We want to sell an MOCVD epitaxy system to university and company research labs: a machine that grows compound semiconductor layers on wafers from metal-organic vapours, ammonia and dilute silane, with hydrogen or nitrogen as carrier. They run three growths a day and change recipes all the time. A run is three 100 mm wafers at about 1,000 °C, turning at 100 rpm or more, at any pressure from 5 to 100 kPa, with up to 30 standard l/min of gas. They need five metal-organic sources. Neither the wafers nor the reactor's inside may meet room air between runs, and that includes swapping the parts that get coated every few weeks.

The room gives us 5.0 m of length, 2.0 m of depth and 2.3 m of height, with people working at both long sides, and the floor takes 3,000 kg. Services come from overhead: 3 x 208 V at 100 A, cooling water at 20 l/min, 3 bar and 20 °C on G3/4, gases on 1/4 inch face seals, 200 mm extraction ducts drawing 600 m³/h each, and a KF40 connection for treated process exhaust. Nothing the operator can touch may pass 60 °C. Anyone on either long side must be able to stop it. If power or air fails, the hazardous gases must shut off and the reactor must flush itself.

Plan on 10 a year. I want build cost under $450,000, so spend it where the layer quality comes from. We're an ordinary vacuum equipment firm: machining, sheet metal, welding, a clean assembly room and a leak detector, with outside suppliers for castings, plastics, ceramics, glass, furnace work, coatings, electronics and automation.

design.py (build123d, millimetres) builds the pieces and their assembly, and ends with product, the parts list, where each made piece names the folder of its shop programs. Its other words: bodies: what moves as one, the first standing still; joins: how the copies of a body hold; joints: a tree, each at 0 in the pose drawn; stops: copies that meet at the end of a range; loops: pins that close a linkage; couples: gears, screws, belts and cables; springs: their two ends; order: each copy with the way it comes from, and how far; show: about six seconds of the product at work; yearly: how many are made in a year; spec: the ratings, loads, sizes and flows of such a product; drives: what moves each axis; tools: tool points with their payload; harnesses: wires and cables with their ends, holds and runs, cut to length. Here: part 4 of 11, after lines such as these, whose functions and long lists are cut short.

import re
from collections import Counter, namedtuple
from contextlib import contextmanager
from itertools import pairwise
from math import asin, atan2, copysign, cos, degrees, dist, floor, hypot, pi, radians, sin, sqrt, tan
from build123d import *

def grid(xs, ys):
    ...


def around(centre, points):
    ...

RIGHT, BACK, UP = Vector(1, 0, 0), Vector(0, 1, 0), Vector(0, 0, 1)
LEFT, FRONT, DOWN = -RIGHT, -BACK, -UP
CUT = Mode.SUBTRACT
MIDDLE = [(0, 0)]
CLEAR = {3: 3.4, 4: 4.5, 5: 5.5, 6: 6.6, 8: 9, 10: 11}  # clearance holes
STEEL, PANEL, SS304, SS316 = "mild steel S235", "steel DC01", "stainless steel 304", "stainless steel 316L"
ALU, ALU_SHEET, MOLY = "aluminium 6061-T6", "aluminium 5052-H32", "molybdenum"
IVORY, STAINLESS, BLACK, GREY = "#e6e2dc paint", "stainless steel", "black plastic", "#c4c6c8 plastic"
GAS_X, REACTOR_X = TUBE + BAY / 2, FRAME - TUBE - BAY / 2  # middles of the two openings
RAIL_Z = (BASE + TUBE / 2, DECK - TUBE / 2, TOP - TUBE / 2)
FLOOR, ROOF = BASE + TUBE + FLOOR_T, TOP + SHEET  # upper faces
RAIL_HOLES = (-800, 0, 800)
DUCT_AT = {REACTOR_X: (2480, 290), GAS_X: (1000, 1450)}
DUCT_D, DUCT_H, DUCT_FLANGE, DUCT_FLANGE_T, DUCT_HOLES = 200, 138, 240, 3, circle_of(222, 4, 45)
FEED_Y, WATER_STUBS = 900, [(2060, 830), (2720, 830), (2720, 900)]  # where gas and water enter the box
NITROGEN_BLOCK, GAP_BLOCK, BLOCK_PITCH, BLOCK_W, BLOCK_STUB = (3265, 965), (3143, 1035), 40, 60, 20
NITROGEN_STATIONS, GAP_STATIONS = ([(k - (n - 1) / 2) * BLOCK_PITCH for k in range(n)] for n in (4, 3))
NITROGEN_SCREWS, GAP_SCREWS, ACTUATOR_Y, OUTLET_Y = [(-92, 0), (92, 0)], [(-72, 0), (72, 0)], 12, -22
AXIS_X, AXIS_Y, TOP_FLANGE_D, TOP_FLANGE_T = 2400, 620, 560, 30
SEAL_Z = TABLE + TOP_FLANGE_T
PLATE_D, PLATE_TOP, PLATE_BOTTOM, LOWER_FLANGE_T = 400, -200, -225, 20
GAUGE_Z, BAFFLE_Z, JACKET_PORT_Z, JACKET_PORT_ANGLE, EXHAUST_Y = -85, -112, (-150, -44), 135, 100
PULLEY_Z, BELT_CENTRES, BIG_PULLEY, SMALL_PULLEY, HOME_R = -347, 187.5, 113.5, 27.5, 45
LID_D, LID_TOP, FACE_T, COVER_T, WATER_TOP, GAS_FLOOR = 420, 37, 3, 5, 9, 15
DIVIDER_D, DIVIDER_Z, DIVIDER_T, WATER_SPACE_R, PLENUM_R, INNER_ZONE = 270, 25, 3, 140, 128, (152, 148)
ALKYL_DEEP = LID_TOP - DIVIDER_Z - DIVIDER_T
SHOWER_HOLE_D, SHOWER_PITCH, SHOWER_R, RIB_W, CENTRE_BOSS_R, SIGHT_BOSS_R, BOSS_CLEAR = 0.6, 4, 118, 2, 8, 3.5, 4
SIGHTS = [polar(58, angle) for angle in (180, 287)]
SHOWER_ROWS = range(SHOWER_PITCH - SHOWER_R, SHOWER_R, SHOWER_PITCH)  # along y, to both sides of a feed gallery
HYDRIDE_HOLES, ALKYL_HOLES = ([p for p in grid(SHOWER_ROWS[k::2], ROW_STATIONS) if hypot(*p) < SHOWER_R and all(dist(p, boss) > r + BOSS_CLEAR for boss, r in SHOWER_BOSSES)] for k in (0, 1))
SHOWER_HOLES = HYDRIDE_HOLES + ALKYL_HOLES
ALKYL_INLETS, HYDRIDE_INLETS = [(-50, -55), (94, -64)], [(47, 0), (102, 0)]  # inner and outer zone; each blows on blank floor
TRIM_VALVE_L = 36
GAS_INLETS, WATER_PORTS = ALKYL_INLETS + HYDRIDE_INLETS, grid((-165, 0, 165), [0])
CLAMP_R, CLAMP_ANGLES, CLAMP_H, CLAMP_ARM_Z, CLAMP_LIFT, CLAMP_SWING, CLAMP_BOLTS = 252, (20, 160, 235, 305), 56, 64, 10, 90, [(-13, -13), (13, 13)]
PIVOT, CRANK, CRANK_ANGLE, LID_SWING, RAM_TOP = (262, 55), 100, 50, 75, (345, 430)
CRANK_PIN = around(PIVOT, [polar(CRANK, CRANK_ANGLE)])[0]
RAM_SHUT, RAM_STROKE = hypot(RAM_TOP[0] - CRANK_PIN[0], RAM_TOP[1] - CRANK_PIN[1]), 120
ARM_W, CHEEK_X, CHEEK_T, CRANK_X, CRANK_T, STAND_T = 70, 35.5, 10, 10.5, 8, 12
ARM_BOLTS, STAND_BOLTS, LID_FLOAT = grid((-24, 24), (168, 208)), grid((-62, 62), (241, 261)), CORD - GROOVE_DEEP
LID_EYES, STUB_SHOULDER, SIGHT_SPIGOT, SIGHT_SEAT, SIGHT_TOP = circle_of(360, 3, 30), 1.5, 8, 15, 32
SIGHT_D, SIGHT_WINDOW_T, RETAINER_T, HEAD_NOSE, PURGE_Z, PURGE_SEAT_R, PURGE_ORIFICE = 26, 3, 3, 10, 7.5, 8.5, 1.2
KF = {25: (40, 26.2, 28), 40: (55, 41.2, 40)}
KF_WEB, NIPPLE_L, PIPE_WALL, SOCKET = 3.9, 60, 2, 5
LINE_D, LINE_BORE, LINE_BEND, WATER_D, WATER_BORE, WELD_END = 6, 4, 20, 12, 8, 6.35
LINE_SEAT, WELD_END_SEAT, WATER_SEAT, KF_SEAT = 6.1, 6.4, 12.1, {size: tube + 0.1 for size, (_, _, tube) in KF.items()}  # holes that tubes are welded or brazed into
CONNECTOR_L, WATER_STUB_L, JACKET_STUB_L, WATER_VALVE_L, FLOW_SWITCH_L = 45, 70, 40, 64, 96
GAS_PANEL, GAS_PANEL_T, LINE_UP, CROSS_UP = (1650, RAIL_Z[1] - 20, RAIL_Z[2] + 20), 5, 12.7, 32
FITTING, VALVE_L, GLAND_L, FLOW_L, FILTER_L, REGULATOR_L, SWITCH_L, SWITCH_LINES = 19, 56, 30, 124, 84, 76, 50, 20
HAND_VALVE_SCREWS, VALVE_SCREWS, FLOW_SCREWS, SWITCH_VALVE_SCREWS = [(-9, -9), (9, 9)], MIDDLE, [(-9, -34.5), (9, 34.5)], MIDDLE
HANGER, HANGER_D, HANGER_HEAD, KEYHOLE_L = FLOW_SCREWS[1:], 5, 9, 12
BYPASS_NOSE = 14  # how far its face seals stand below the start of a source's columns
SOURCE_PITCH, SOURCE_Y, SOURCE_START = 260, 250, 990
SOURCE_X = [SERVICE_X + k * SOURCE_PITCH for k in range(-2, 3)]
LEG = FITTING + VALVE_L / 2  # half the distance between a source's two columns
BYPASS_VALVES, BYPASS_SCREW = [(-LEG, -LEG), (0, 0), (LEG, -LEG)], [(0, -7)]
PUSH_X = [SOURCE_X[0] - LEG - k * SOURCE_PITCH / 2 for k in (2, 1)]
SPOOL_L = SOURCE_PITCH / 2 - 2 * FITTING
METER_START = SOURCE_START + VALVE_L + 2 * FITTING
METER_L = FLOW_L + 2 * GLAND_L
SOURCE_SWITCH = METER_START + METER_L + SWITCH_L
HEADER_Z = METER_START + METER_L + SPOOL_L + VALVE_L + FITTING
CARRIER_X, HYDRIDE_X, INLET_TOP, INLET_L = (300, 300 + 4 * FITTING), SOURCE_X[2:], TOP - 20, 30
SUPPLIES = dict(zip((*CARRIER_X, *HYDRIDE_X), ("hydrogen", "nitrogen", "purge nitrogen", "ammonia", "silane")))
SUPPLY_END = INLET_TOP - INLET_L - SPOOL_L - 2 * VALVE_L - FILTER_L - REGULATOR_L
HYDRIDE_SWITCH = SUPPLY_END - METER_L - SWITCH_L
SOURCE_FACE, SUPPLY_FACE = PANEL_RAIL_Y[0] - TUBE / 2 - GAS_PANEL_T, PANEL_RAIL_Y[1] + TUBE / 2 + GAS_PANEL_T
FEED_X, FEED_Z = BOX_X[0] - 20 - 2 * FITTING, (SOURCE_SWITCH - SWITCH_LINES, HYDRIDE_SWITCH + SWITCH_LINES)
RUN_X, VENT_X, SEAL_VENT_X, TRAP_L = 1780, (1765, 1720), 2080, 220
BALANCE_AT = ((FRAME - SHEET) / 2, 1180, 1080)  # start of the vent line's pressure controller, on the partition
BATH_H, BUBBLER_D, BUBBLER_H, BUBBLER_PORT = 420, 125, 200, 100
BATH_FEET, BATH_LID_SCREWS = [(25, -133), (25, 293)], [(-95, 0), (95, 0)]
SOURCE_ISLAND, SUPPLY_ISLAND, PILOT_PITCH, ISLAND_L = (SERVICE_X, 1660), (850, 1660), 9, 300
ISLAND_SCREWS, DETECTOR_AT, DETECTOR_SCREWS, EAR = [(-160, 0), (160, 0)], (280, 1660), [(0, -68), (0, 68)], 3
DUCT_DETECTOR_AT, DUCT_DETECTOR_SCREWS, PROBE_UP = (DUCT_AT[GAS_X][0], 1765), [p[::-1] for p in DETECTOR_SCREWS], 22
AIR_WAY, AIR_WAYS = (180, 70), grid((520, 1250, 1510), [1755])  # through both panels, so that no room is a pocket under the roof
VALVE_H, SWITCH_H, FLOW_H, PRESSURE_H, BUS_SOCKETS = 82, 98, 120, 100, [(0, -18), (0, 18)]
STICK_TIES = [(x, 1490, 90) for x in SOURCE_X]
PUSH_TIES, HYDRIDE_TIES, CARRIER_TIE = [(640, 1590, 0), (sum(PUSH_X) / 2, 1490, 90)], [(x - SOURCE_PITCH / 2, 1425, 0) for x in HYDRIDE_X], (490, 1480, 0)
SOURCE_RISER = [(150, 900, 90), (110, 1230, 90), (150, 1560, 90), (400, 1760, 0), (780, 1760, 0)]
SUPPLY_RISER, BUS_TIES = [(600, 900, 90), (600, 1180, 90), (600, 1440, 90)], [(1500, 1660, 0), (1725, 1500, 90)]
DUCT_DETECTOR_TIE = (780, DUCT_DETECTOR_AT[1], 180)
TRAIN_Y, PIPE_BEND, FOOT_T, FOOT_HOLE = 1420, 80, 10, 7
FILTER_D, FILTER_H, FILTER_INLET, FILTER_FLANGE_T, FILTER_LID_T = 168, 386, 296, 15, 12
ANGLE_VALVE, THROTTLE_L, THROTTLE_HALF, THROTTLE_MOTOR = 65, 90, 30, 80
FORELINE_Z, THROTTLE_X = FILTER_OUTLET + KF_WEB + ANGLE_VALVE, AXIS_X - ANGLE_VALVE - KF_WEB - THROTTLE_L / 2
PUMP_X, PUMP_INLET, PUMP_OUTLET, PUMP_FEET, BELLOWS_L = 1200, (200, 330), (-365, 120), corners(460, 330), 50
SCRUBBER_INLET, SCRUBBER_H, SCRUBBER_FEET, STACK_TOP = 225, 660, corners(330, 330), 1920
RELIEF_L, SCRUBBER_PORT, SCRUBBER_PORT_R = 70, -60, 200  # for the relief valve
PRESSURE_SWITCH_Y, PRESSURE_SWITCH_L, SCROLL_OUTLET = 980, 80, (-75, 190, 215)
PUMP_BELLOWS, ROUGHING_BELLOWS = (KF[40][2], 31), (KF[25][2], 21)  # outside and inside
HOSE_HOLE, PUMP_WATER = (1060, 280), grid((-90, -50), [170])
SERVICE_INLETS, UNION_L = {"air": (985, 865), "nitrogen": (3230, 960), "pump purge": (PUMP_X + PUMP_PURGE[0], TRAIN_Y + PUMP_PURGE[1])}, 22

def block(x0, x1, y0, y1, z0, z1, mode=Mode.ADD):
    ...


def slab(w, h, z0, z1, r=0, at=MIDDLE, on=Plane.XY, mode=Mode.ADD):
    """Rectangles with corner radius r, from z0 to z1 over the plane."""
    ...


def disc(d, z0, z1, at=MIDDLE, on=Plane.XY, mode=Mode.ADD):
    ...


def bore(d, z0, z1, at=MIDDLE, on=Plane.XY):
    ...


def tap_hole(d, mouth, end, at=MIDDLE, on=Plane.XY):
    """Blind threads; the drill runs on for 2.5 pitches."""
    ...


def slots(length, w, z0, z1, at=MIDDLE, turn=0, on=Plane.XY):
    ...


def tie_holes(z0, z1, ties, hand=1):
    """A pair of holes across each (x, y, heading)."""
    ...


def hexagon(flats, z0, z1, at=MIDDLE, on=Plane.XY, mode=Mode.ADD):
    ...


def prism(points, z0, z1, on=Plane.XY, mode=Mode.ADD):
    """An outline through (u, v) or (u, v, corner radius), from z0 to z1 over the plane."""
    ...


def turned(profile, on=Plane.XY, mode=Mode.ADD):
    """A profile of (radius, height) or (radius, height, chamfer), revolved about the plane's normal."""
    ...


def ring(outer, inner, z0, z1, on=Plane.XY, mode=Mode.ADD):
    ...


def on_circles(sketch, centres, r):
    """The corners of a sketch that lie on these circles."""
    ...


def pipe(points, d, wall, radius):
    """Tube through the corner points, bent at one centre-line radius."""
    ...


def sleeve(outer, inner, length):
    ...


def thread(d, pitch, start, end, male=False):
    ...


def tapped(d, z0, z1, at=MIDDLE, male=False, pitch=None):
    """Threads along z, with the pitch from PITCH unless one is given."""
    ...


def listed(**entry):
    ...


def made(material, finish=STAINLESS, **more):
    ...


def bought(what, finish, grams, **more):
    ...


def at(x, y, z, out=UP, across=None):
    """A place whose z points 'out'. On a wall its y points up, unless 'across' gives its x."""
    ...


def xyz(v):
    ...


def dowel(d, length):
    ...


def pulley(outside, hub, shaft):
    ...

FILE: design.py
@bought("timing pulley 5M, 72 teeth, bore 15", "aluminium", 560, threads=[thread(4, 0.7, (7.5, 0, 5), (15, 0, 5))])
def make_spindle_pulley():
    return pulley(BIG_PULLEY, 30, 15)


@bought("timing pulley 5M, 18 teeth, bore 11", "aluminium", 40, threads=[thread(4, 0.7, (5.5, 0, 5), (11, 0, 5))])
def make_motor_pulley():
    return pulley(SMALL_PULLEY, 22, 11)


@bought("timing belt 610-5M-15", "black rubber", 35, material="rubber CR")
def make_timing_belt():
    lean = degrees(asin((BIG_PULLEY - SMALL_PULLEY) / 2 / BELT_CENTRES))
    with BuildPart() as part:
        with BuildSketch():
            for grown, mode in ((2, Mode.ADD), (0, CUT)):
                big, small = BIG_PULLEY / 2 + grown, SMALL_PULLEY / 2 + grown
                with BuildLine():
                    driven = CenterArc((0, 0), big, -lean, 180 + 2 * lean)
                    driving = CenterArc((0, -BELT_CENTRES), small, 180 + lean, 180 - 2 * lean)
                    Line(driven @ 1, driving @ 0)
                    Line(driving @ 1, driven @ 0)
                make_face(mode=mode)
        extrude(amount=15, dir=UP)
    return part.part


@listed(bought="ISO2338 4x16")
def make_home_flag():
    return dowel(4, 16)


@bought("inductive sensor M8, 24 V", "nickel", 15, threads=tapped(8, 0, 30, male=True, pitch=1))
def make_home_sensor():
    with BuildPart() as part:
        disc(8, 0, 40)
        hexagon(13, 14, 18)
    return part.part


# ---------------------------------------------------------------- showerhead lid, furnace brazed with nickel foil


def fine_holes(z0, z1, holes):
    """Drills all that there is of a showerhead plate between these heights."""
    sieve = Face(Wire.make_circle(LID_D), [Wire.make_circle(SHOWER_HOLE_D / 2, Plane((*hole, 0))) for hole in holes])
    extrude(Pos(0, 0, z0 - 1) * sieve, z1 - z0 + 2, dir=UP, clean=False, mode=Mode.INTERSECT)


def ribs(holes):
    """The outline of a rib along each unbroken run of holes."""
    spots = set(holes)
    starts, ends = ([(x, y) for x, y in holes if (x, y + way * SHOWER_PITCH) not in spots] for way in (-1, 1))
    return [Pos(x, (y0 + y1) / 2) * SlotCenterToCenter(y1 - y0, RIB_W, rotation=90, mode=Mode.PRIVATE) for (x, y0), (_, y1) in zip(starts, ends)]


def gas_zones(z0, z1, side, corner, bosses, crossing=()):
    """A square inner zone and the outer zone round it, less the bosses and ribs whose bores cross them.
    The wall between them stands over rows of the other gas; the turning carrier blends the two."""
    with BuildSketch(Plane.XY.offset(z0)) as zones:
        Circle(PLENUM_R)
        with Locations((side * SHOWER_PITCH / 2, 0)):
            Rectangle(*(size + RIB_W for size in INNER_ZONE), mode=CUT)
            RectangleRounded(*(size - RIB_W for size in INNER_ZONE), corner)
        Circle(CENTRE_BOSS_R, mode=CUT)
        with Locations(*bosses):
            Circle(SIGHT_BOSS_R, mode=CUT)
        if crossing:
            add(ribs(crossing), mode=CUT)
    extrude(zones.sketch, z1 - z0, mode=CUT)


@made(SS316)
def make_showerhead_housing():
    """Water lowest, then the hydride zones, which the metal-organics cross in ribs.
    The two gases take turns in straight rows, a third of the gap apart, which the turning wafers cross."""
    with BuildPart() as part:
        with BuildSketch(Plane.XY.offset(FACE_T)) as outline:
            Circle(LID_D / 2)
            with Locations(*[Rot(0, 0, angle) * Pos(LID_D / 2, 0) for angle in CLAMP_ANGLES]):
                RectangleRounded(32, 36, 6)  # clamp lugs
            with Locations((0, LID_D / 2 - 12)):
                RectangleRounded(120, 60, 8)  # hinge flange
            fillet(on_circles(outline, MIDDLE, LID_D / 2), 8.5)
        extrude(amount=LID_TOP - FACE_T)
        bore(DIVIDER_D, DIVIDER_Z, LID_TOP)
        bore(WATER_SEAT, WATER_TOP + 3, LID_TOP, WATER_PORTS)
        bore(10, FACE_T, LID_TOP, WATER_PORTS)
        tap_hole(8, LID_TOP, LID_TOP - 20, ARM_BOLTS + LID_EYES)
        gas_zones(GAS_FLOOR, DIVIDER_Z, -1, 1.5, SIGHTS, ALKYL_HOLES)
        with BuildSketch(Plane.XY.offset(FACE_T)) as water:  # along the gallery, out between the ribs and round the rim
            Circle(WATER_SPACE_R)
            SlotCenterToCenter(2 * WATER_PORTS[-1][0], 16)
            with Locations(*SIGHTS):
                Circle(SIGHT_BOSS_R, mode=CUT)
            add(ribs(SHOWER_HOLES), mode=CUT)
            with Locations((SHOWER_ROWS[0], 0), (SHOWER_ROWS[-1], 0)):
                Rectangle(RIB_W, 2 * SHOWER_PITCH, mode=CUT)  # the gallery's ends are shut
        extrude(water.sketch, WATER_TOP - FACE_T, mode=CUT)
        bore(4, FACE_T, LID_TOP, SIGHTS)
        fine_holes(FACE_T, LID_TOP, SHOWER_HOLES)
    return part.part


@made(SS316)
def make_showerhead_face():
    with BuildPart() as part:
        disc(LID_D - 10, 0, FACE_T)
        bore(4, 0, FACE_T, SIGHTS)
        fine_holes(0, FACE_T, SHOWER_HOLES)
    return part.part


@made(SS316)
def make_showerhead_divider():
    """Roofs the hydride zones and floors the metal-organic zones. Pins in the sight bores line it up in the furnace."""
    top = DIVIDER_Z + DIVIDER_T
    with BuildPart() as part:
        ring(DIVIDER_D - 0.2, WATER_D + 0.2, DIVIDER_Z, top)
        bore(4, DIVIDER_Z, top, SIGHTS + HYDRIDE_INLETS)
        fine_holes(DIVIDER_Z, top, ALKYL_HOLES)
    return part.part


@made(SS316)
def make_showerhead_cover():
    """Holds the metal-organic zones. In the furnace its weight presses the divider on to the ribs."""
    with BuildPart() as part:
        ring(DIVIDER_D - 0.1, WATER_SEAT, -ALKYL_DEEP, COVER_T)
        gas_zones(-ALKYL_DEEP, 0, 1, 4.5, SIGHTS + HYDRIDE_INLETS)
        bore(WELD_END_SEAT, STUB_SHOULDER, COVER_T, GAS_INLETS)
        bore(SIGHT_SPIGOT + 0.1, COVER_T - 2, COVER_T, SIGHTS)
        bore(4, -ALKYL_DEEP, COVER_T, GAS_INLETS + SIGHTS)
    return part.part


@made(SS316)
def make_water_stub():
    """Takes a compression fitting for tube 12."""
    return sleeve(WATER_D, WATER_BORE, WATER_STUB_L)


@made(SS316, threads=tapped(16, SIGHT_TOP, SIGHT_SEAT + 1.5, pitch=1))
def make_sight_socket():
    """A threaded ring holds the window on its O-ring; the optical head seats on the rim, clear of both. Nitrogen enters under the window and sweeps the bore."""
    with BuildPart() as part:
        turned([(2, -1.8), (SIGHT_SPIGOT / 2, -1.8, 0.3), (SIGHT_SPIGOT / 2, 0), (SIGHT_D / 2, 0), (SIGHT_D / 2, SIGHT_TOP, 0.5), (7.5, SIGHT_TOP), (7.5, SIGHT_SEAT), (2, SIGHT_SEAT)])
        bore(16, SIGHT_SEAT + 1.5, SIGHT_TOP)
        ring(13.4, 8, SIGHT_SEAT - 1.5, SIGHT_SEAT, mode=CUT)
        bore(LINE_SEAT, PURGE_SEAT_R, SIGHT_D / 2, [(0, PURGE_Z)], Plane.YZ)
        bore(PURGE_ORIFICE, 0, PURGE_SEAT_R, [(0, PURGE_Z)], Plane.YZ)  # shares the purge evenly between the two ports
    return part.part


@made("quartz glass", "clear")
def make_sight_window():
    with BuildPart() as part:
        disc(14.8, 0, SIGHT_WINDOW_T)
    return part.part


@bought("optics retaining ring M16 x 1 with a PTFE face, hexagon socket 8", STAINLESS, 3, threads=tapped(16, RETAINER_T, 0, male=True, pitch=1))
def make_window_retainer():
    with BuildPart() as part:
        disc(16, 0, RETAINER_T)
        hexagon(8, 0, RETAINER_T, mode=CUT)
    return part.part

@bought("bellows metering valve with vernier knob and lock, weld ends 6.35", STAINLESS, 85, material=SS316)
def make_zone_trim_valve():
    """Sets a zone's share of its gas. The flow runs along z."""
    stem = Plane(at(0, 0, TRIM_VALVE_L - 15, FRONT))
    with BuildPart() as part:
        disc(WELD_END, 0, TRIM_VALVE_L)
        slab(16, 16, -8, 8, on=stem)
        turned([(0, 8), (6, 8), (6, 26), (8, 26), (8, 42, 1), (0, 42)], stem)
        bore(LINE_BORE, 0, TRIM_VALVE_L)
    return part.part


def optical_head(d, length):
    with BuildPart() as part:
        turned([(4, 0), (8, 0), (8, HEAD_NOSE), (d / 2, HEAD_NOSE), (d / 2, length - 3), (d / 2 - 3, length), (0, length), (0, 12), (4, 12)])
    return part.part


@bought("pyrometer head 400-1400 C, M16 x 1, 24 V 2 W", "black anodised aluminium", 140, threads=tapped(16, HEAD_NOSE, 0, male=True, pitch=1))
def make_pyrometer():
    return optical_head(28, 75)


@bought("reflectance and wafer bow head, M16 x 1, 24 V 3 W", "blue anodised aluminium", 220, threads=tapped(16, HEAD_NOSE, 0, male=True, pitch=1))
def make_growth_monitor():
    return optical_head(40, 70)


@made(SS304)
def make_lid_arm():
    y, z = PIVOT
    with BuildPart() as part:
        prism([(152, LID_TOP), (y + 18, LID_TOP, 10), (y + 18, z + 18), (y - 22, z + 18), (y - 40, LID_TOP + 14, 10), (152, LID_TOP + 14)], -ARM_W / 2, ARM_W / 2, Plane.YZ)
        bore(20, -ARM_W, ARM_W, [PIVOT], Plane.YZ)
        bore(CLEAR[8], LID_TOP, LID_TOP + 14, ARM_BOLTS)
    return part.part


@made(SS304)
def make_lid_crank():
    (y, z), (u, v) = PIVOT, CRANK_PIN
    with BuildPart() as part:
        prism([(y - 22, z + 18), (y + 18, z + 18), (u + 21, v, 12), (u, v + 21, 12)], 0, CRANK_T)
        bore(10, 0, CRANK_T, [CRANK_PIN])
    return part.part


@made("bronze CuSn12", "bronze")
def make_pivot_bush():
    with BuildPart() as part:
        turned([(8, 0, 0.5), (9.6, 0), (10.025, 1.2), (10.025, 20, 0.3), (8, 20, 0.5)])
    return part.part


@made(SS304)
def make_hinge_foot():
    with BuildPart() as part:
        slab(150, 42, 0, STAND_T, 5, [(0, 252)])
        bore(CLEAR[8], 0, STAND_T, STAND_BOLTS)
    return part.part


@made(SS304)
def make_hinge_cheek():
    """The pins can rise in their slots, so that the lid lies flat on its seals until the vacuum draws it down."""
    (y, z), (u, v) = PIVOT, RAM_TOP
    with BuildPart() as part:
        prism([(y - 26, STAND_T), (y + 30, STAND_T), (u + 25, 110, 30), (u + 25, v + 25, 20), (u - 25, v + 25, 20), (u - 40, 130, 30), (y + 8, z + 22), (y - 22, z + 22, 18)], 0, CHEEK_T)
        slots(16.1 + LID_FLOAT, 16.1, 0, CHEEK_T, around((0, LID_FLOAT / 2), [PIVOT, RAM_TOP]), 90)
    return part.part


def headed_pin(d, grip, groove, clip):
    r = d / 2 - 0.05
    with BuildPart() as part:
        turned([(0, -3), (d / 2 + 2, -3, 0.5), (d / 2 + 2, 0), (r, 0), (r, grip + 5, 0.8), (0, grip + 5)])
        ring(d + 1, groove, grip + 0.1, grip + clip + 0.15, mode=CUT)
    return part.part


@made("stainless steel 17-4PH")
def make_pivot_pin():
    return headed_pin(16, 2 * (CHEEK_X + CHEEK_T), 12, 1.3)


@made("stainless steel 17-4PH")
def make_crank_pin():
    return headed_pin(10, 2 * (CRANK_X + CRANK_T), 8, 1)


LID_ACTUATOR = "linear actuator 24 V 60 W, 2500 N, stroke 120, self-locking, with limit switches"


@bought(LID_ACTUATOR, "aluminium", 1900)
def make_lid_actuator():
    with BuildPart() as part:
        slab(95, 64, -ARM_W / 2, ARM_W / 2, 14, [(23, -12)], Plane.YZ)
        disc(36, 35 - RAM_SHUT, -40)
        disc(44, -150, -40, [(0, 45)])
        bore(20.1, 35 - RAM_SHUT, -80)
        bore(16, -ARM_W, ARM_W, on=Plane.YZ)
    return part.part


@bought(LID_ACTUATOR, STAINLESS, 420)
def make_lid_actuator_rod():
    with BuildPart() as part:
        disc(20, -RAM_SHUT - 13, -80)
        bore(10, -10, 10, [(0, -RAM_SHUT)], Plane.YZ)
    return part.part


SWING_CLAMP = "swing clamp cylinder 25, spring-clamped and air-released, stroke 10, 90 degrees, with reed switches"


@bought(SWING_CLAMP, "aluminium", 190)
def make_clamp_cylinder():
    with BuildPart() as part:
        slab(36, 36, 0, CLAMP_H, 3)
        bore(12.05, 15, CLAMP_H)
        bore(CLEAR[4], 0, CLAMP_H, CLAMP_BOLTS)
    return part.part


@bought(SWING_CLAMP, "chrome", 40, threads=tapped(6, CLAMP_ARM_Z + 3, CLAMP_ARM_Z - 12))
def make_clamp_rod():
    with BuildPart() as part:
        disc(12, 17, CLAMP_ARM_Z + 3)
        slab(14, 2, CLAMP_ARM_Z, CLAMP_ARM_Z + 3, at=grid([0], (-6, 6)), mode=CUT)
        bore(6, CLAMP_ARM_Z - 12, CLAMP_ARM_Z + 3)
    return part.part


@made(SS304)
def make_clamp_arm():
    nose, z = LID_D / 2 - CLAMP_R, CLAMP_ARM_Z
    with BuildPart() as part:
        prism([(nose, LID_TOP), (nose + 14, LID_TOP), (nose + 14, z, 5.5), (10, z), (10, z + 12), (nose, z + 12, 6)], -9, 9, Plane.XZ)
        slots(32, 10.1, z, z + 3, [(4, 0)])  # keyed on the rod's flats
        bore(CLEAR[6], z, z + 12)
    return part.part


# ---------------------------------------------------------------- gas parts; the flow runs along y, 12.7 over the panel

ON_LINE = [(LINE_UP, 0)]


def gas_part(what, grams, screws=(), threads=()):
    return bought(what, STAINLESS, grams, material=SS316, threads=tapped(4, 0, 7, screws) + list(threads))


def weld_ends(length, screws=()):
    if screws:
        bore(4, 0, 7, screws)
    disc(LINE_D, -length / 2, length / 2, ON_LINE, Plane.ZX)
    bore(LINE_BORE, -length / 2, length / 2, ON_LINE, Plane.ZX)


def face_seal_male(tip):
    """Face seal 1/4 male, its nose on the plane."""
    turned([(0, -15.7), (7.145, -15.7), (7.145, -4.8), (6.1, -4.8), (6.1, -0.4), (4.5, -0.4), (4.1, 0), (3.7, 0), (3.3, -0.4), (0, -0.4)], tip)
    hexagon(15.9, -22, -15.7, on=tip)


def face_seal_thread(tip):
    return thread(14.29, 1.411, xyz(tip * Pos(0, 0, -15.7)), xyz(tip * Pos(0, 0, -4.8)), True)


def air_actuator(x=0, y=0):
    turned([(0, 24), (11, 24), (11, 36), (17, 36), (17, 72), (4, 72), (4, VALVE_H), (0, VALVE_H)], Plane(Pos(x, y)))


def air_valve():
    with BuildPart() as part:
        slab(28, 28, 0, 24)
        air_actuator()
        weld_ends(VALVE_L, VALVE_SCREWS)
    return part.part


@gas_part("air diaphragm valve 1/4, normally shut, weld ends 6", 230, VALVE_SCREWS)
def make_air_valve():
    return air_valve()


@gas_part("air diaphragm valve 1/4, normally open, weld ends 6", 230, VALVE_SCREWS)
def make_purge_valve():
    """Lets nitrogen through when power or air fails."""
    return air_valve()


def header_valve():
    """The header runs through its upper end, along x; its outlet has a long weld end."""
    with BuildPart() as part:
        slab(28, 28, 0, 24)
        block(-9, 9, 0, LEG + 9, 0, 24)
        air_actuator()
        disc(LINE_D, -VALVE_L / 2 - SPOOL_L, 0, ON_LINE, Plane.ZX)
        disc(LINE_D, -FITTING, FITTING, [(LEG, LINE_UP)], Plane.YZ)
        bore(LINE_BORE, -VALVE_L / 2 - SPOOL_L, 0, ON_LINE, Plane.ZX)
        bore(LINE_BORE, -FITTING, FITTING, [(LEG, LINE_UP)], Plane.YZ)
        bore(3, 0, LEG, ON_LINE, Plane.ZX)
        bore(4, 0, 7, VALVE_SCREWS)
    return part.part


@gas_part("three-port air diaphragm valve 1/4, normally shut, weld ends 6", 330, VALVE_SCREWS)
def make_header_valve():
    return header_valve()


@gas_part("three-port air diaphragm valve 1/4, normally open, weld ends 6", 330, VALVE_SCREWS)
def make_push_valve():
    return header_valve()


BYPASS_TIPS = [at(x, -FITTING - VALVE_L - BYPASS_NOSE, LINE_UP, FRONT) for x in (-LEG, LEG)]


@gas_part("bubbler valve block 1/4: inlet and outlet normally shut, bypass normally open, weld ends 6, face seals to the bubbler", 1150, BYPASS_SCREW, map(face_seal_thread, BYPASS_TIPS))
def make_bypass_block():
    """Drawn from the bypass valve; the bubbler's two legs pass on either side."""
    legs = grid([LINE_UP], (-LEG, LEG))
    with BuildPart() as part:
        block(-LEG - 14, LEG + 14, -LEG - 14, 12, 0, 24)
        block(14 - LEG, LEG - 14, -LEG - 14, -14, 0, 24, CUT)
        for spot in BYPASS_VALVES:
            air_actuator(*spot)
        disc(LINE_D, -FITTING - VALVE_L, FITTING, legs, Plane.ZX)
        for tip in BYPASS_TIPS:
            face_seal_male(Plane(tip))
        bore(LINE_BORE, -FITTING - VALVE_L - BYPASS_NOSE, FITTING, legs, Plane.ZX)
        bore(3, -LEG, LEG, [(0, LINE_UP)], Plane.YZ)
        bore(4, 0, 7, BYPASS_SCREW)
    return part.part


@gas_part("welded check valve 1/4, opens at 0.15 bar, weld ends 6", 95)
def make_check_valve():
    with BuildPart() as part:
        turned([(0, -24), (6, -24), (11, -14), (11, 6), (6, 24), (0, 24)], Plane((0, 0, LINE_UP), RIGHT, BACK))
        weld_ends(SPOOL_L)
    return part.part


@gas_part("hand diaphragm valve 1/4, lockable, weld ends 6", 240, HAND_VALVE_SCREWS)
def make_hand_valve():
    with BuildPart() as part:
        slab(28, 28, 0, 24)
        disc(22, 24, 48)
        slab(18, 48, 48, 64, 8)
        weld_ends(VALVE_L, HAND_VALVE_SCREWS)
    return part.part


@gas_part("in-line gas filter 3 nm, weld ends 6", 110)
def make_line_filter():
    with BuildPart() as part:
        disc(20, -26, 26, ON_LINE, Plane.ZX)
        weld_ends(FILTER_L)
    return part.part


@gas_part("pressure regulator 0-4 bar with outlet gauge, weld ends 6", 620)
def make_regulator():
    with BuildPart() as part:
        turned([(0, 0), (22, 0), (22, 45), (14, 58), (14, 82), (21, 82), (21, 104), (0, 104)])
        disc(10, 0, 30, [(0, 38)], Plane.YZ)
        disc(28, 30, 50, [(38, 0)])
        bore(24, 48, 50, [(38, 0)])
        weld_ends(REGULATOR_L)
    return part.part


def run_vent_valve():
    lines = grid((-SWITCH_LINES, SWITCH_LINES), [CROSS_UP])
    with BuildPart() as part:
        slab(28, 76, 0, 42)
        for y, _ in lines:
            turned([(0, 42), (11, 42), (11, 52), (17, 52), (17, 88), (4, 88), (4, SWITCH_H), (0, SWITCH_H)], Plane(Pos(0, y)))
        disc(LINE_D, -SWITCH_L, 0, ON_LINE, Plane.ZX)
        disc(LINE_D, -VALVE_L / 2, VALVE_L / 2, lines, Plane.YZ)
        bore(LINE_BORE, -SWITCH_L, SWITCH_LINES + 3, ON_LINE, Plane.ZX)
        bore(LINE_BORE, -VALVE_L / 2, VALVE_L / 2, lines, Plane.YZ)
        bore(4, 0, 7, SWITCH_VALVE_SCREWS)
        bore(3, LINE_UP, CROSS_UP, grid([0], (-SWITCH_LINES, SWITCH_LINES)))
    return part.part


@gas_part("run-vent block valve 1/4, two air actuators, weld ends 6", 720, SWITCH_VALVE_SCREWS)
def make_run_vent_valve():
    return run_vent_valve()


@gas_part("run-vent block valve 1/4, two air actuators, run side normally open, weld ends 6", 720, SWITCH_VALVE_SCREWS)
def make_purge_run_valve():
    return run_vent_valve()


FLOW_TIPS = [at(0, way.Y * FLOW_L / 2, LINE_UP, way) for way in (FRONT, BACK)]


def controller(high):
    """MFC foot: 124 over the face seals."""
    with BuildPart() as part:
        slab(28, 80, 0, 25)
        slab(26, 76, 25, high, 3)
        m12_sockets(high - 10, BUS_SOCKETS)  # fieldbus in and out
        for tip in FLOW_TIPS:
            face_seal_male(Plane(tip))
        bore(4, 0, 7, FLOW_SCREWS)
        bore(4.6, -FLOW_L / 2, FLOW_L / 2, ON_LINE, Plane.ZX)
    return part.part


@gas_part("mass flow controller, face seal 1/4, 24 V 4 W", 950, FLOW_SCREWS, map(face_seal_thread, FLOW_TIPS))
def make_flow_controller():
    return controller(FLOW_H)


@gas_part("mass flow controller, normally open, 10 l/min when wide open, face seal 1/4, 24 V 4 W", 950, FLOW_SCREWS, map(face_seal_thread, FLOW_TIPS))
def make_purge_controller():
    return controller(FLOW_H)


@gas_part("back-pressure controller 200 kPa, face seal 1/4, 24 V 4 W", 880, FLOW_SCREWS, map(face_seal_thread, FLOW_TIPS))
def make_pressure_controller():
    return controller(PRESSURE_H)


@bought("shoulder screw M4, shoulder 5 x 5.1", STAINLESS, 3, material=SS304, threads=tapped(4, 0, -5, male=True))
def make_hanger_screw():
    """A controller hangs by it in a keyhole: with its face seals undone, it slides aside and lifts off the front of the panel."""
    head = GAS_PANEL_T + 0.1
    with BuildPart() as part:
        turned([(0, -5), (2, -5), (2, 0), (HANGER_D / 2, 0), (HANGER_D / 2, head), (HANGER_HEAD / 2, head), (HANGER_HEAD / 2, head + 4, 0.4), (0, head + 4)])
        hexagon(3, head + 1.5, head + 4, mode=CUT)
    return part.part


@gas_part("face seal 1/4 gland for tube 6, with female nut and nickel gasket", 38, threads=tapped(14.29, -12.7, 0, pitch=1.411))
def make_face_seal_gland():
    with BuildPart() as part:
        hexagon(19.05, -12.7, 7.9)
        disc(LINE_D, 0, GLAND_L)
        bore(14.29, -12.7, 0)
        bore(LINE_BORE, 0, GLAND_L)
    return part.part


@gas_part("face seal 1/4 male connector, weld end 6", 36, threads=[face_seal_thread(Pos())])
def make_gas_inlet():
    """The supply tubes come down through the roof, so that their joints lie inside the extracted bay."""
    with BuildPart() as part:
        face_seal_male(Plane.XY)
        disc(LINE_D, -INLET_L, -20)
        bore(4.6, -INLET_L, 0)
    return part.part


CONNECTOR_BEAD = CONNECTOR_L - 12.7


@gas_part("face seal 1/4 gland, weld end 6.35, with female nut and nickel gasket", 42, threads=tapped(14.29, CONNECTOR_L, CONNECTOR_L - 12, pitch=1.411))
def make_hose_connector():
    """Its nut turns, so that the hose is not twisted."""
    bead = CONNECTOR_BEAD
    with BuildPart() as part:
        hexagon(19.05, CONNECTOR_L - 20.6, CONNECTOR_L)
        disc(WELD_END, 0, bead)
        turned([(0, CONNECTOR_L), (7.145, CONNECTOR_L), (7.145, bead - 0.4), (4.5, bead - 0.4), (4.1, bead), (3.7, bead), (3.3, bead - 0.4), (0, bead - 0.4)], mode=CUT)
        bore(4.6, 0, CONNECTOR_L)
    return part.part


TRAP_TIPS = [at(0, 0, 0, DOWN), at(0, 0, TRAP_L)]


@gas_part("charcoal vapour trap 0.3 l with particle filter, face seal 1/4", 620, threads=map(face_seal_thread, TRAP_TIPS))
def make_vent_trap():
    """Takes the metal-organics out of the vent gas before it meets ammonia in the foreline."""
    with BuildPart() as part:
        turned([(0, 22), (25, 22, 8), (25, TRAP_L - 22, 8), (0, TRAP_L - 22)])
        for tip in TRAP_TIPS:
            face_seal_male(Plane(tip))
        bore(4.6, 0, TRAP_L)  # way through the bed
    return part.part


@gas_part("face seal 1/4 cap, which keeps the line clean until hook-up", 40, threads=tapped(14.29, -12.7, 0, pitch=1.411))
def make_inlet_cap():
    with BuildPart() as part:
        hexagon(19.05, -12.7, 7.9)
        bore(14.29, -12.7, 0)
    return part.part


def weld_fitting(*ways):
    with BuildPart() as part:
        Box(11, 11, 11)
        for way in ways:
            disc(LINE_D, 0, FITTING, on=Plane((0, 0, 0), z_dir=way))
        for way in ways:
            bore(LINE_BORE, 0, FITTING, on=Plane((0, 0, 0), z_dir=way))
        Box(5, 5, 5, mode=CUT)
    return part.part


@gas_part("micro weld tee for tube 6", 14)
def make_weld_tee():
    return weld_fitting(FRONT, BACK, RIGHT)


@gas_part("micro weld elbow for tube 6", 12)
def make_weld_elbow():
    return weld_fitting(BACK, RIGHT)


@gas_part("micro weld cap for tube 6", 10)
def make_weld_cap():
    return weld_fitting(RIGHT)


@made(SS316)
def make_short_spool():
    return sleeve(LINE_D, LINE_BORE, SPOOL_L)


@made(SS316)
def make_header_spool():
    return sleeve(LINE_D, LINE_BORE, SOURCE_PITCH - 2 * FITTING)


@made(SS316)
def make_manifold_spool():
    return sleeve(LINE_D, LINE_BORE, SOURCE_PITCH - VALVE_L)


SOURCE_LINE, SOURCE_CROSS = SOURCE_FACE - LINE_UP, SOURCE_FACE - CROSS_UP
SUPPLY_LINE, SUPPLY_CROSS = SUPPLY_FACE + LINE_UP, SUPPLY_FACE + CROSS_UP
SOURCE_OUT, HYDRIDE_OUT = SOURCE_X[-1] + LEG + VALVE_L / 2, HYDRIDE_X[-1] + VALVE_L / 2


def push_path(x, aside_by, z):
    low = METER_START - 60
    return [(x, SOURCE_LINE, METER_START), (x, SOURCE_LINE, low), (x + aside_by, SOURCE_CROSS, low), (x + aside_by, SOURCE_CROSS, z), (SOURCE_X[0] + LEG - VALVE_L / 2, SOURCE_CROSS, z)]


def run_path(x, y, z):
    return [(x, y, z), (RUN_X, y, z), (RUN_X, FEED_Y, z), (FEED_X, FEED_Y, z)]


def down_to_vent(x, z, fittings):
    return [(x, TRAIN_Y, z), (x, TRAIN_Y, VENT_SEAL_Z + fittings)]


SOURCE_VENT_Z, HYDRIDE_VENT_Z = SOURCE_SWITCH + SWITCH_LINES, HYDRIDE_SWITCH - SWITCH_LINES
VENT_SEAL_Z = FORELINE_Z + KF[40][2] / 2 - PIPE_WALL + GLAND_L
BALANCE_X, BALANCE_Y, BALANCE_Z = BALANCE_AT[0] - LINE_UP, *BALANCE_AT[1:]
LINE_PATHS = {
    "vent push": push_path(PUSH_X[0], -70, SOURCE_VENT_Z),
    "run push": push_path(PUSH_X[1], 70, SOURCE_SWITCH - SWITCH_LINES),
    "source run": run_path(SOURCE_OUT, SOURCE_CROSS, FEED_Z[0]),
    "hydride run": run_path(HYDRIDE_OUT, SUPPLY_CROSS, FEED_Z[1]),
    "source vent": [(SOURCE_OUT, SOURCE_CROSS, SOURCE_VENT_Z), (BALANCE_X, SOURCE_CROSS, SOURCE_VENT_Z), (BALANCE_X, SOURCE_CROSS, BALANCE_Z), (BALANCE_X, BALANCE_Y, BALANCE_Z)],
    "vent drop": [(BALANCE_X, BALANCE_Y + METER_L, BALANCE_Z), (BALANCE_X, TRAIN_Y, BALANCE_Z), *down_to_vent(VENT_X[0], BALANCE_Z, TRAP_L + GLAND_L)],
    "hydride vent": [(HYDRIDE_OUT, SUPPLY_CROSS, HYDRIDE_VENT_Z), (VENT_X[1], SUPPLY_CROSS, HYDRIDE_VENT_Z), *down_to_vent(VENT_X[1], HYDRIDE_VENT_Z, INLET_L)],
    "carrier": [(sum(CARRIER_X) / 2, SUPPLY_LINE, SUPPLY_END - 2 * FITTING), (sum(CARRIER_X) / 2, SUPPLY_LINE, 1330), (75, SUPPLY_LINE, 1330), (75, SOURCE_LINE, 1330), (75, SOURCE_LINE, HEADER_Z), (PUSH_X[0] - FITTING, SOURCE_LINE, HEADER_Z)],
    "bubbler": [(0, SOURCE_Y, FLOOR + BATH_H + BUBBLER_PORT + GLAND_L), (0, SOURCE_Y, 750), (0, SOURCE_LINE, 750), (0, SOURCE_LINE, SOURCE_START - BYPASS_NOSE - GLAND_L)]}


def gas_line(name):
    with BuildPart() as part:
        pipe(LINE_PATHS[name], LINE_D, (LINE_D - LINE_BORE) / 2, LINE_BEND)
    return part.part


@made(SS316)
def make_vent_push_line():
    return gas_line("vent push")


@made(SS316)
def make_run_push_line():
    return gas_line("run push")


@made(SS316)
def make_source_run_line():
    return gas_line("source run")


@made(SS316)
def make_hydride_run_line():
    return gas_line("hydride run")


@made(SS316)
def make_source_vent_line():
    return gas_line("source vent")


@made(SS316)
def make_vent_drop_line():
    return gas_line("vent drop")


@made(SS316)
def make_hydride_vent_line():
    return gas_line("hydride vent")


@made(SS316)
def make_carrier_gas_line():
    return gas_line("carrier")


@made(SS316)
def make_bubbler_line():
    """Has a face seal at each end, and comes off to let the bubbler out."""
    return gas_line("bubbler")


# A column: its parts from the bottom up, each with its length and the screws under it
VALVE, PURGE_VALVE, HEADER_VALVE, PUSH_VALVE = ((piece, VALVE_L, VALVE_SCREWS) for piece in (make_air_valve, make_purge_valve, make_header_valve, make_push_valve))
FLOW, PURGE_FLOW, PRESSURE = ((piece, METER_L, HANGER) for piece in (make_flow_controller, make_purge_controller, make_pressure_controller))
SWITCH, PURGE_SWITCH = ((piece, 2 * SWITCH_L, SWITCH_VALVE_SCREWS) for piece in (make_run_vent_valve, make_purge_run_valve))
HAND_VALVE, LONG_END = (make_hand_valve, VALVE_L, HAND_VALVE_SCREWS), (None, SPOOL_L, [])
PUSH_COLUMN, INLET_COLUMN, OUTLET_COLUMN = [PURGE_FLOW, LONG_END, PUSH_VALVE], [FLOW, LONG_END, HEADER_VALVE], [PRESSURE, SWITCH]


def supply_column(gas, metered):
    """From the roof down."""
    return [(make_check_valve, SPOOL_L, []), HAND_VALVE, (make_line_filter, FILTER_L, []), (make_regulator, REGULATOR_L, []),
            *([PURGE_VALVE, PURGE_FLOW, PURGE_SWITCH] if "nitrogen" in gas else [VALVE, FLOW, SWITCH])[:3 if metered else 1]]


def column_screws(column, x, start, way, hangers):
    """The controllers' hangers, or else the valves' screws."""
    screws = []
    for _, length, under in column:
        if (under == HANGER) == hangers:
            screws += around((x, start + way * length / 2), under)
        start += way * length
    return screws


SOURCE_COLUMNS = [(PUSH_COLUMN, x) for x in PUSH_X] + [(column, x + side * LEG) for x in SOURCE_X for column, side in ((INLET_COLUMN, -1), (OUTLET_COLUMN, 1))]
SOURCE_PANEL_SCREWS, SOURCE_HANGERS = ([p for column, x in SOURCE_COLUMNS for p in column_screws(column, x, METER_START, 1, hangers)] for hangers in (False, True))
SOURCE_PANEL_SCREWS += [p for x in SOURCE_X for p in around((x, METER_START - FITTING), BYPASS_SCREW)]
SUPPLY_PANEL_SCREWS, SUPPLY_HANGERS = ([p for x, gas in SUPPLIES.items() for p in column_screws(supply_column(gas, x in HYDRIDE_X), -x, INLET_TOP - INLET_L, -1, hangers)] for hangers in (False, True))


def gas_panel(hand, screws, hangers, island, ties, taps=()):
    """'hand' is -1 for the panel that is seen from the rear."""
    (wide, low, high), middle, island = GAS_PANEL, hand * GAS_X, (hand * island[0], island[1])
    with BuildPart() as part:
        slab(wide, high - low, -GAS_PANEL_T, 0, 6, [(middle, (low + high) / 2)])
        bore(CLEAR[6], -GAS_PANEL_T, 0, around((middle, 0), grid(RAIL_HOLES, RAIL_Z[1:])))
        bore(5, -GAS_PANEL_T, 0, screws)
        slots(KEYHOLE_L + HANGER_D + 2, HANGER_D + 0.4, -GAS_PANEL_T, 0, around((-KEYHOLE_L / 2, 0), hangers))
        bore(HANGER_HEAD + 2, -GAS_PANEL_T, 0, around((-KEYHOLE_L, 0), hangers))
        bore(4, -GAS_PANEL_T, 0, [*around(island, ISLAND_SCREWS), *taps])
        bore(40, -GAS_PANEL_T, 0, [island])  # its air comes from behind
        slab(*AIR_WAY, -GAS_PANEL_T, 0, 15, [(hand * x, z) for x, z in AIR_WAYS], mode=CUT)
        tie_holes(-GAS_PANEL_T, 0, ties, hand)
    return part.part


@made(ALU_SHEET, "aluminium")
def make_source_panel():
    ties = STICK_TIES + PUSH_TIES + SOURCE_RISER + BUS_TIES
    return gas_panel(1, SOURCE_PANEL_SCREWS, SOURCE_HANGERS, SOURCE_ISLAND, ties, around(DETECTOR_AT, DETECTOR_SCREWS))


@made(ALU_SHEET, "aluminium")
def make_supply_panel():
    ties, (x, z) = [*HYDRIDE_TIES, CARRIER_TIE, *SUPPLY_RISER, DUCT_DETECTOR_TIE], DUCT_DETECTOR_AT
    return gas_panel(-1, SUPPLY_PANEL_SCREWS, SUPPLY_HANGERS, SUPPLY_ISLAND, ties, around((-x, z), DUCT_DETECTOR_SCREWS))


def eared_case(wide, high, deep, screws, d=4):
    """A bought unit's case on a thin back plate with fixing holes."""
    slab(max(wide, 2 * screws[-1][0] + 14), max(high, 2 * screws[-1][1] + 14), 0, EAR, 2)
    slab(wide, high, EAR, deep, 2)
    bore(CLEAR[d], 0, EAR, screws)


@bought("solenoid valve island with fieldbus node, 32 x 3/2, 24 V 12 W", GREY, 1700)
def make_valve_island():
    with BuildPart() as part:
        eared_case(ISLAND_L, 80, 35, ISLAND_SCREWS)
        slab(2 * PILOT_PITCH - 2, 70, 35, 62, at=grid([(2 * k - 15) * PILOT_PITCH for k in range(16)], [0]))
    return part.part


def valve_block(stations, valves, screws):
    eared_case(len(stations) * BLOCK_PITCH + 10, BLOCK_W, 24, screws)
    for x in valves:
        air_actuator(x, ACTUATOR_Y)


NITROGEN_PORTS = [at(x, OUTLET_Y, 24 + BLOCK_STUB) for x in NITROGEN_STATIONS]  # heater purge, airlock refill, box refill, inlet
SIGHT_PURGE_PORT = NITROGEN_PORTS[0] * Pos(-BLOCK_PITCH / 2, 0)  # a second outlet of the heater purge's valve
GAP_PORTS = [at(x, BLOCK_W / 2 + BLOCK_STUB, LINE_UP, BACK) for x in GAP_STATIONS]  # glove box, seal gap, foreline


def tube_stubs(ports):
    for port in ports:
        ring(LINE_D, LINE_BORE, -BLOCK_STUB, 0, Plane(port))


@gas_part("nitrogen valve block 1/4: filter, regulator 1 bar, three 2/2 air diaphragm valves, normally shut, with check valves and orifices of 0.1, 5, 60 and 30 l/min", 2300)
def make_nitrogen_block():
    with BuildPart() as part:
        valve_block(NITROGEN_STATIONS, NITROGEN_STATIONS[:-1], NITROGEN_SCREWS)
        turned([(0, 24), (18, 24), (18, 45), (12, 58), (12, 76), (17, 76), (17, 96, 2), (0, 96)], Plane(Pos(NITROGEN_STATIONS[-1], ACTUATOR_Y)))
        tube_stubs([*NITROGEN_PORTS, SIGHT_PURGE_PORT])
    return part.part


@gas_part("valve block 1/4: two 2/2 air diaphragm valves, normally shut, check valve, vacuum switch 24 V on the common port", 1700)
def make_seal_gap_block():
    """Pumps the gap between the lid's seals once the lid is clamped, and lets the box's nitrogen into it before the lid opens."""
    with BuildPart() as part:
        valve_block(GAP_STATIONS, GAP_STATIONS[::2], GAP_SCREWS)
        hexagon(22, 24, 34, [(0, ACTUATOR_Y)])
        disc(27, 34, VALVE_H, [(0, ACTUATOR_Y)])
        tube_stubs(GAP_PORTS)
    return part.part


@bought("lockable bulkhead ball valve, push-in for tube 8, M16 x 1", "nickel", 85, threads=tapped(16, 0, -UNION_L, male=True, pitch=1))
def make_service_valve():
    """Locks out air or nitrogen for work on the machine."""
    with BuildPart() as part:
        disc(16, -UNION_L, 48)
        hexagon(19, 0, 6)
        slab(20, 20, 12, 36, 3)
        disc(8, 0, 16, [(0, 24)], Plane.XZ)
        slab(8, 38, 16, 21, 3, [(0, 34)], Plane.XZ)
        bore(8, -UNION_L, 48)
    return part.part


@bought("differential pressure switch 20-200 Pa on a hollow stem M16 x 1, 24 V, with lead", GREY, 130, threads=tapped(16, 0, -12, male=True, pitch=1))
def make_draught_switch():
    """Opens when the gas bay is no longer under the room's pressure."""
    with BuildPart() as part:
        turned([(0, -12), (8, -12), (8, 0), (14, 0), (14, 6), (40, 6, 3), (40, 26), (32, 26), (32, 56, 3), (0, 56)])
        disc(12, -42, 0, [(0, 42)], Plane.YZ)
        bore(5, -12, 12)
        bore(4, 18, 26, [(36, 0)])
    return part.part


@bought("hydrogen and hydride gas detector, 24 V 5 W", "#d9dde0 plastic", 900)
def make_gas_detector():
    with BuildPart() as part:
        eared_case(70, 120, 110, DETECTOR_SCREWS)
        slab(50, 34, 108, 110, at=[(0, 28)], mode=CUT)
        disc(30, 110, 122, [(0, -28)])
    return part.part


@bought("hydrogen, ammonia and silane gas detector with pump and sampling tube, 24 V 5 W", "#d9dde0 plastic", 1000)
def make_duct_gas_detector():
    """Its tube lies across the mouth of the duct, which all of the gas bay's air passes."""
    duct = DUCT_AT[GAS_X][1] - SUPPLY_FACE
    with BuildPart() as part:
        eared_case(120, 70, 110, DUCT_DETECTOR_SCREWS)
        slab(50, 30, 108, 110, at=[(0, -12)], mode=CUT)
        hexagon(17, 110, 124, [(0, PROBE_UP)])
        disc(10, 124, duct + DUCT_D / 2, [(0, PROBE_UP)])
        bore(6, 124, duct + DUCT_D / 2 - 2, [(0, PROBE_UP)])
        bore(2, -PROBE_UP, 0, grid([0], [duct + 40 * k for k in range(-2, 3)]), Plane.XZ)
    return part.part


@bought("thermostat bath -10 to 40 C, RS-485, 208 V 450 W", "#cfd3d6 paint", 22000, threads=tapped(6, BATH_H, BATH_H - 12, BATH_LID_SCREWS))
def make_source_bath():
    """Run below room temperature, so that nothing condenses in the lines."""
    with BuildPart() as part:
        slab(90, 450, 0, FOOT_T, 6, [(0, 80)])
        slab(230, 400, 0, BATH_H, 10, [(0, 80)])
        slab(180, 120, BATH_H, BATH_H + 110, 8, [(0, 200)])  # circulator head
        bore(160, BATH_H - BUBBLER_H, BATH_H)
        slab(120, 50, 117, 120, 4, [(0, 350)], Plane.XZ, CUT)
        slab(170, 8, 116, 120, at=grid([0], range(50, 180, 20)), on=Plane.XZ, mode=CUT)
        bore(FOOT_HOLE, 0, FOOT_T, BATH_FEET)
        bore(6, BATH_H - 12, BATH_H, BATH_LID_SCREWS)
    return part.part


BUBBLER_TIPS = [Pos(x, 0, BUBBLER_PORT) for x in (-LEG, LEG)]


@gas_part("metal-organic bubbler 2 l with dip tube and two hand valves", 3900, threads=map(face_seal_thread, BUBBLER_TIPS))
def make_bubbler():
    ports = grid((-LEG, LEG), [0])
    with BuildPart() as part:
        disc(BUBBLER_D, -BUBBLER_H, 0)
        bore(BUBBLER_D - 6, 6 - BUBBLER_H, -10)
        disc(LINE_D, 16 - BUBBLER_H, 0, ports[:1])
        disc(10, 0, BUBBLER_PORT - 20, ports)
        slab(22, 22, 36, 64, at=ports)
        disc(14, 0, 28, grid((-LEG, LEG), [50]), Plane.XZ)
        disc(30, 28, 38, grid((-LEG, LEG), [50]), Plane.XZ)
        for tip in BUBBLER_TIPS:
            face_seal_male(Plane(tip))
        bore(4.6, 10 - BUBBLER_H, BUBBLER_PORT, ports)
    return part.part


@made(SS304)
def make_bubbler_clamp():
    with BuildPart() as part:
        slab(214, 190, 0, 3, 10)
        slab(130, 84, 0, 3, 4, mode=CUT)
        bore(CLEAR[6], 0, 3, BATH_LID_SCREWS)
    return part.part


# ---------------------------------------------------------------- exhaust train

CHAMBER_OUTLET = at(AXIS_X, AXIS_Y + EXHAUST_Y, SEAL_Z + PLATE_BOTTOM + SOCKET - NIPPLE_L, DOWN)
FILTER_PORT = at(AXIS_X, TRAIN_Y - FILTER_D / 2 + 6 - NIPPLE_L, FLOOR + FILTER_INLET, FRONT)
THROTTLE_OUTLET = at(THROTTLE_X - THROTTLE_L / 2, TRAIN_Y, FORELINE_Z, LEFT)
RELIEF_PORT, SWITCH_PORT = (at(AXIS_X - KF[40][2] / 2 + PIPE_WALL, y, FLOOR + FILTER_INLET, LEFT) for y in (HOSE_HOLE[0], PRESSURE_SWITCH_Y))
RELIEF_END = Rot(0, 0, SCRUBBER_PORT) * at(SCRUBBER_PORT_R, 0, PUMP_OUTLET[1], RIGHT)
PUMP_PORT = at(PUMP_X + PUMP_INLET[0], TRAIN_Y, FLOOR + PUMP_INLET[1])


def pipe_end(port):
    """Where the pipe that is clamped to this port meets its half nipple."""
    return tuple((port * Pos(0, 0, KF_WEB + NIPPLE_L)).position)


def elbow_path(upright, level):
    return [pipe_end(upright), (*pipe_end(upright)[:2], pipe_end(level)[2]), pipe_end(level)]


ELBOW_PATH, FORELINE_PATH = elbow_path(CHAMBER_OUTLET, FILTER_PORT * Pos(0, 0, BELLOWS_L)), elbow_path(PUMP_PORT * Pos(0, 0, BELLOWS_L), THROTTLE_OUTLET)


@made(SS316)
def make_exhaust_elbow():
    with BuildPart() as part:
        pipe(ELBOW_PATH, KF[40][2], PIPE_WALL, PIPE_BEND)
        for port in (RELIEF_PORT, SWITCH_PORT):
            bore(LINE_SEAT, -5, 5, on=Plane(port))
    return part.part


@gas_part("relief valve, opens at 0.03 bar, weld ends 6", 110)
def make_chamber_relief_valve():
    """Passes the purge gas to the scrubber when the isolation valve is shut: 20 l/min take 0.06 bar; clamps and pumped seal gap hold the lid to 0.37."""
    with BuildPart() as part:
        disc(LINE_D, 0, RELIEF_L)
        turned([(0, 14), (12, 14, 4), (12, RELIEF_L - 14, 4), (0, RELIEF_L - 14)])
        for z in (0, RELIEF_L - 30):
            bore(LINE_BORE, z, z + 30)
    return part.part

@gas_part("absolute pressure switch, opens above 110 kPa, weld end 6, 24 V, with lead", 130)
def make_overpressure_switch():
    with BuildPart() as part:
        disc(LINE_D, 0, 20)
        turned([(0, 20), (13.5, 20, 3), (13.5, PRESSURE_SWITCH_L, 2), (0, PRESSURE_SWITCH_L)])
        bore(LINE_BORE, 0, 26)
    return part.part


@made(SS316)
def make_foreline():
    with BuildPart() as part:
        pipe(FORELINE_PATH, KF[40][2], PIPE_WALL, PIPE_BEND)
        bore(LINE_SEAT, FORELINE_Z, FORELINE_Z + 30, grid((*VENT_X, SEAL_VENT_X), [TRAIN_Y]))
    return part.part


@made(SS316)
def make_pump_bellows():
    """Hydroformed; two keep the pump's shaking off foreline and scrubber, one lets the chamber's elbow meet the filter. It is pushed back 6 to free a centring ring."""
    return sleeve(*PUMP_BELLOWS, BELLOWS_L)


@made(SS316)
def make_roughing_bellows():
    """Takes up the frame's tolerance and the pump's shaking, and is pushed back 6 to free a centring ring."""
    return sleeve(*ROUGHING_BELLOWS, BELLOWS_L)


def straight_pipe(size, z0, z1):
    return sleeve(KF[size][2], KF[size][2] - 2 * PIPE_WALL, z1 - z0)


@made(SS316)
def make_exhaust_stack():
    return straight_pipe(40, FLOOR + SCRUBBER_H + KF_WEB + NIPPLE_L, STACK_TOP - NIPPLE_L)
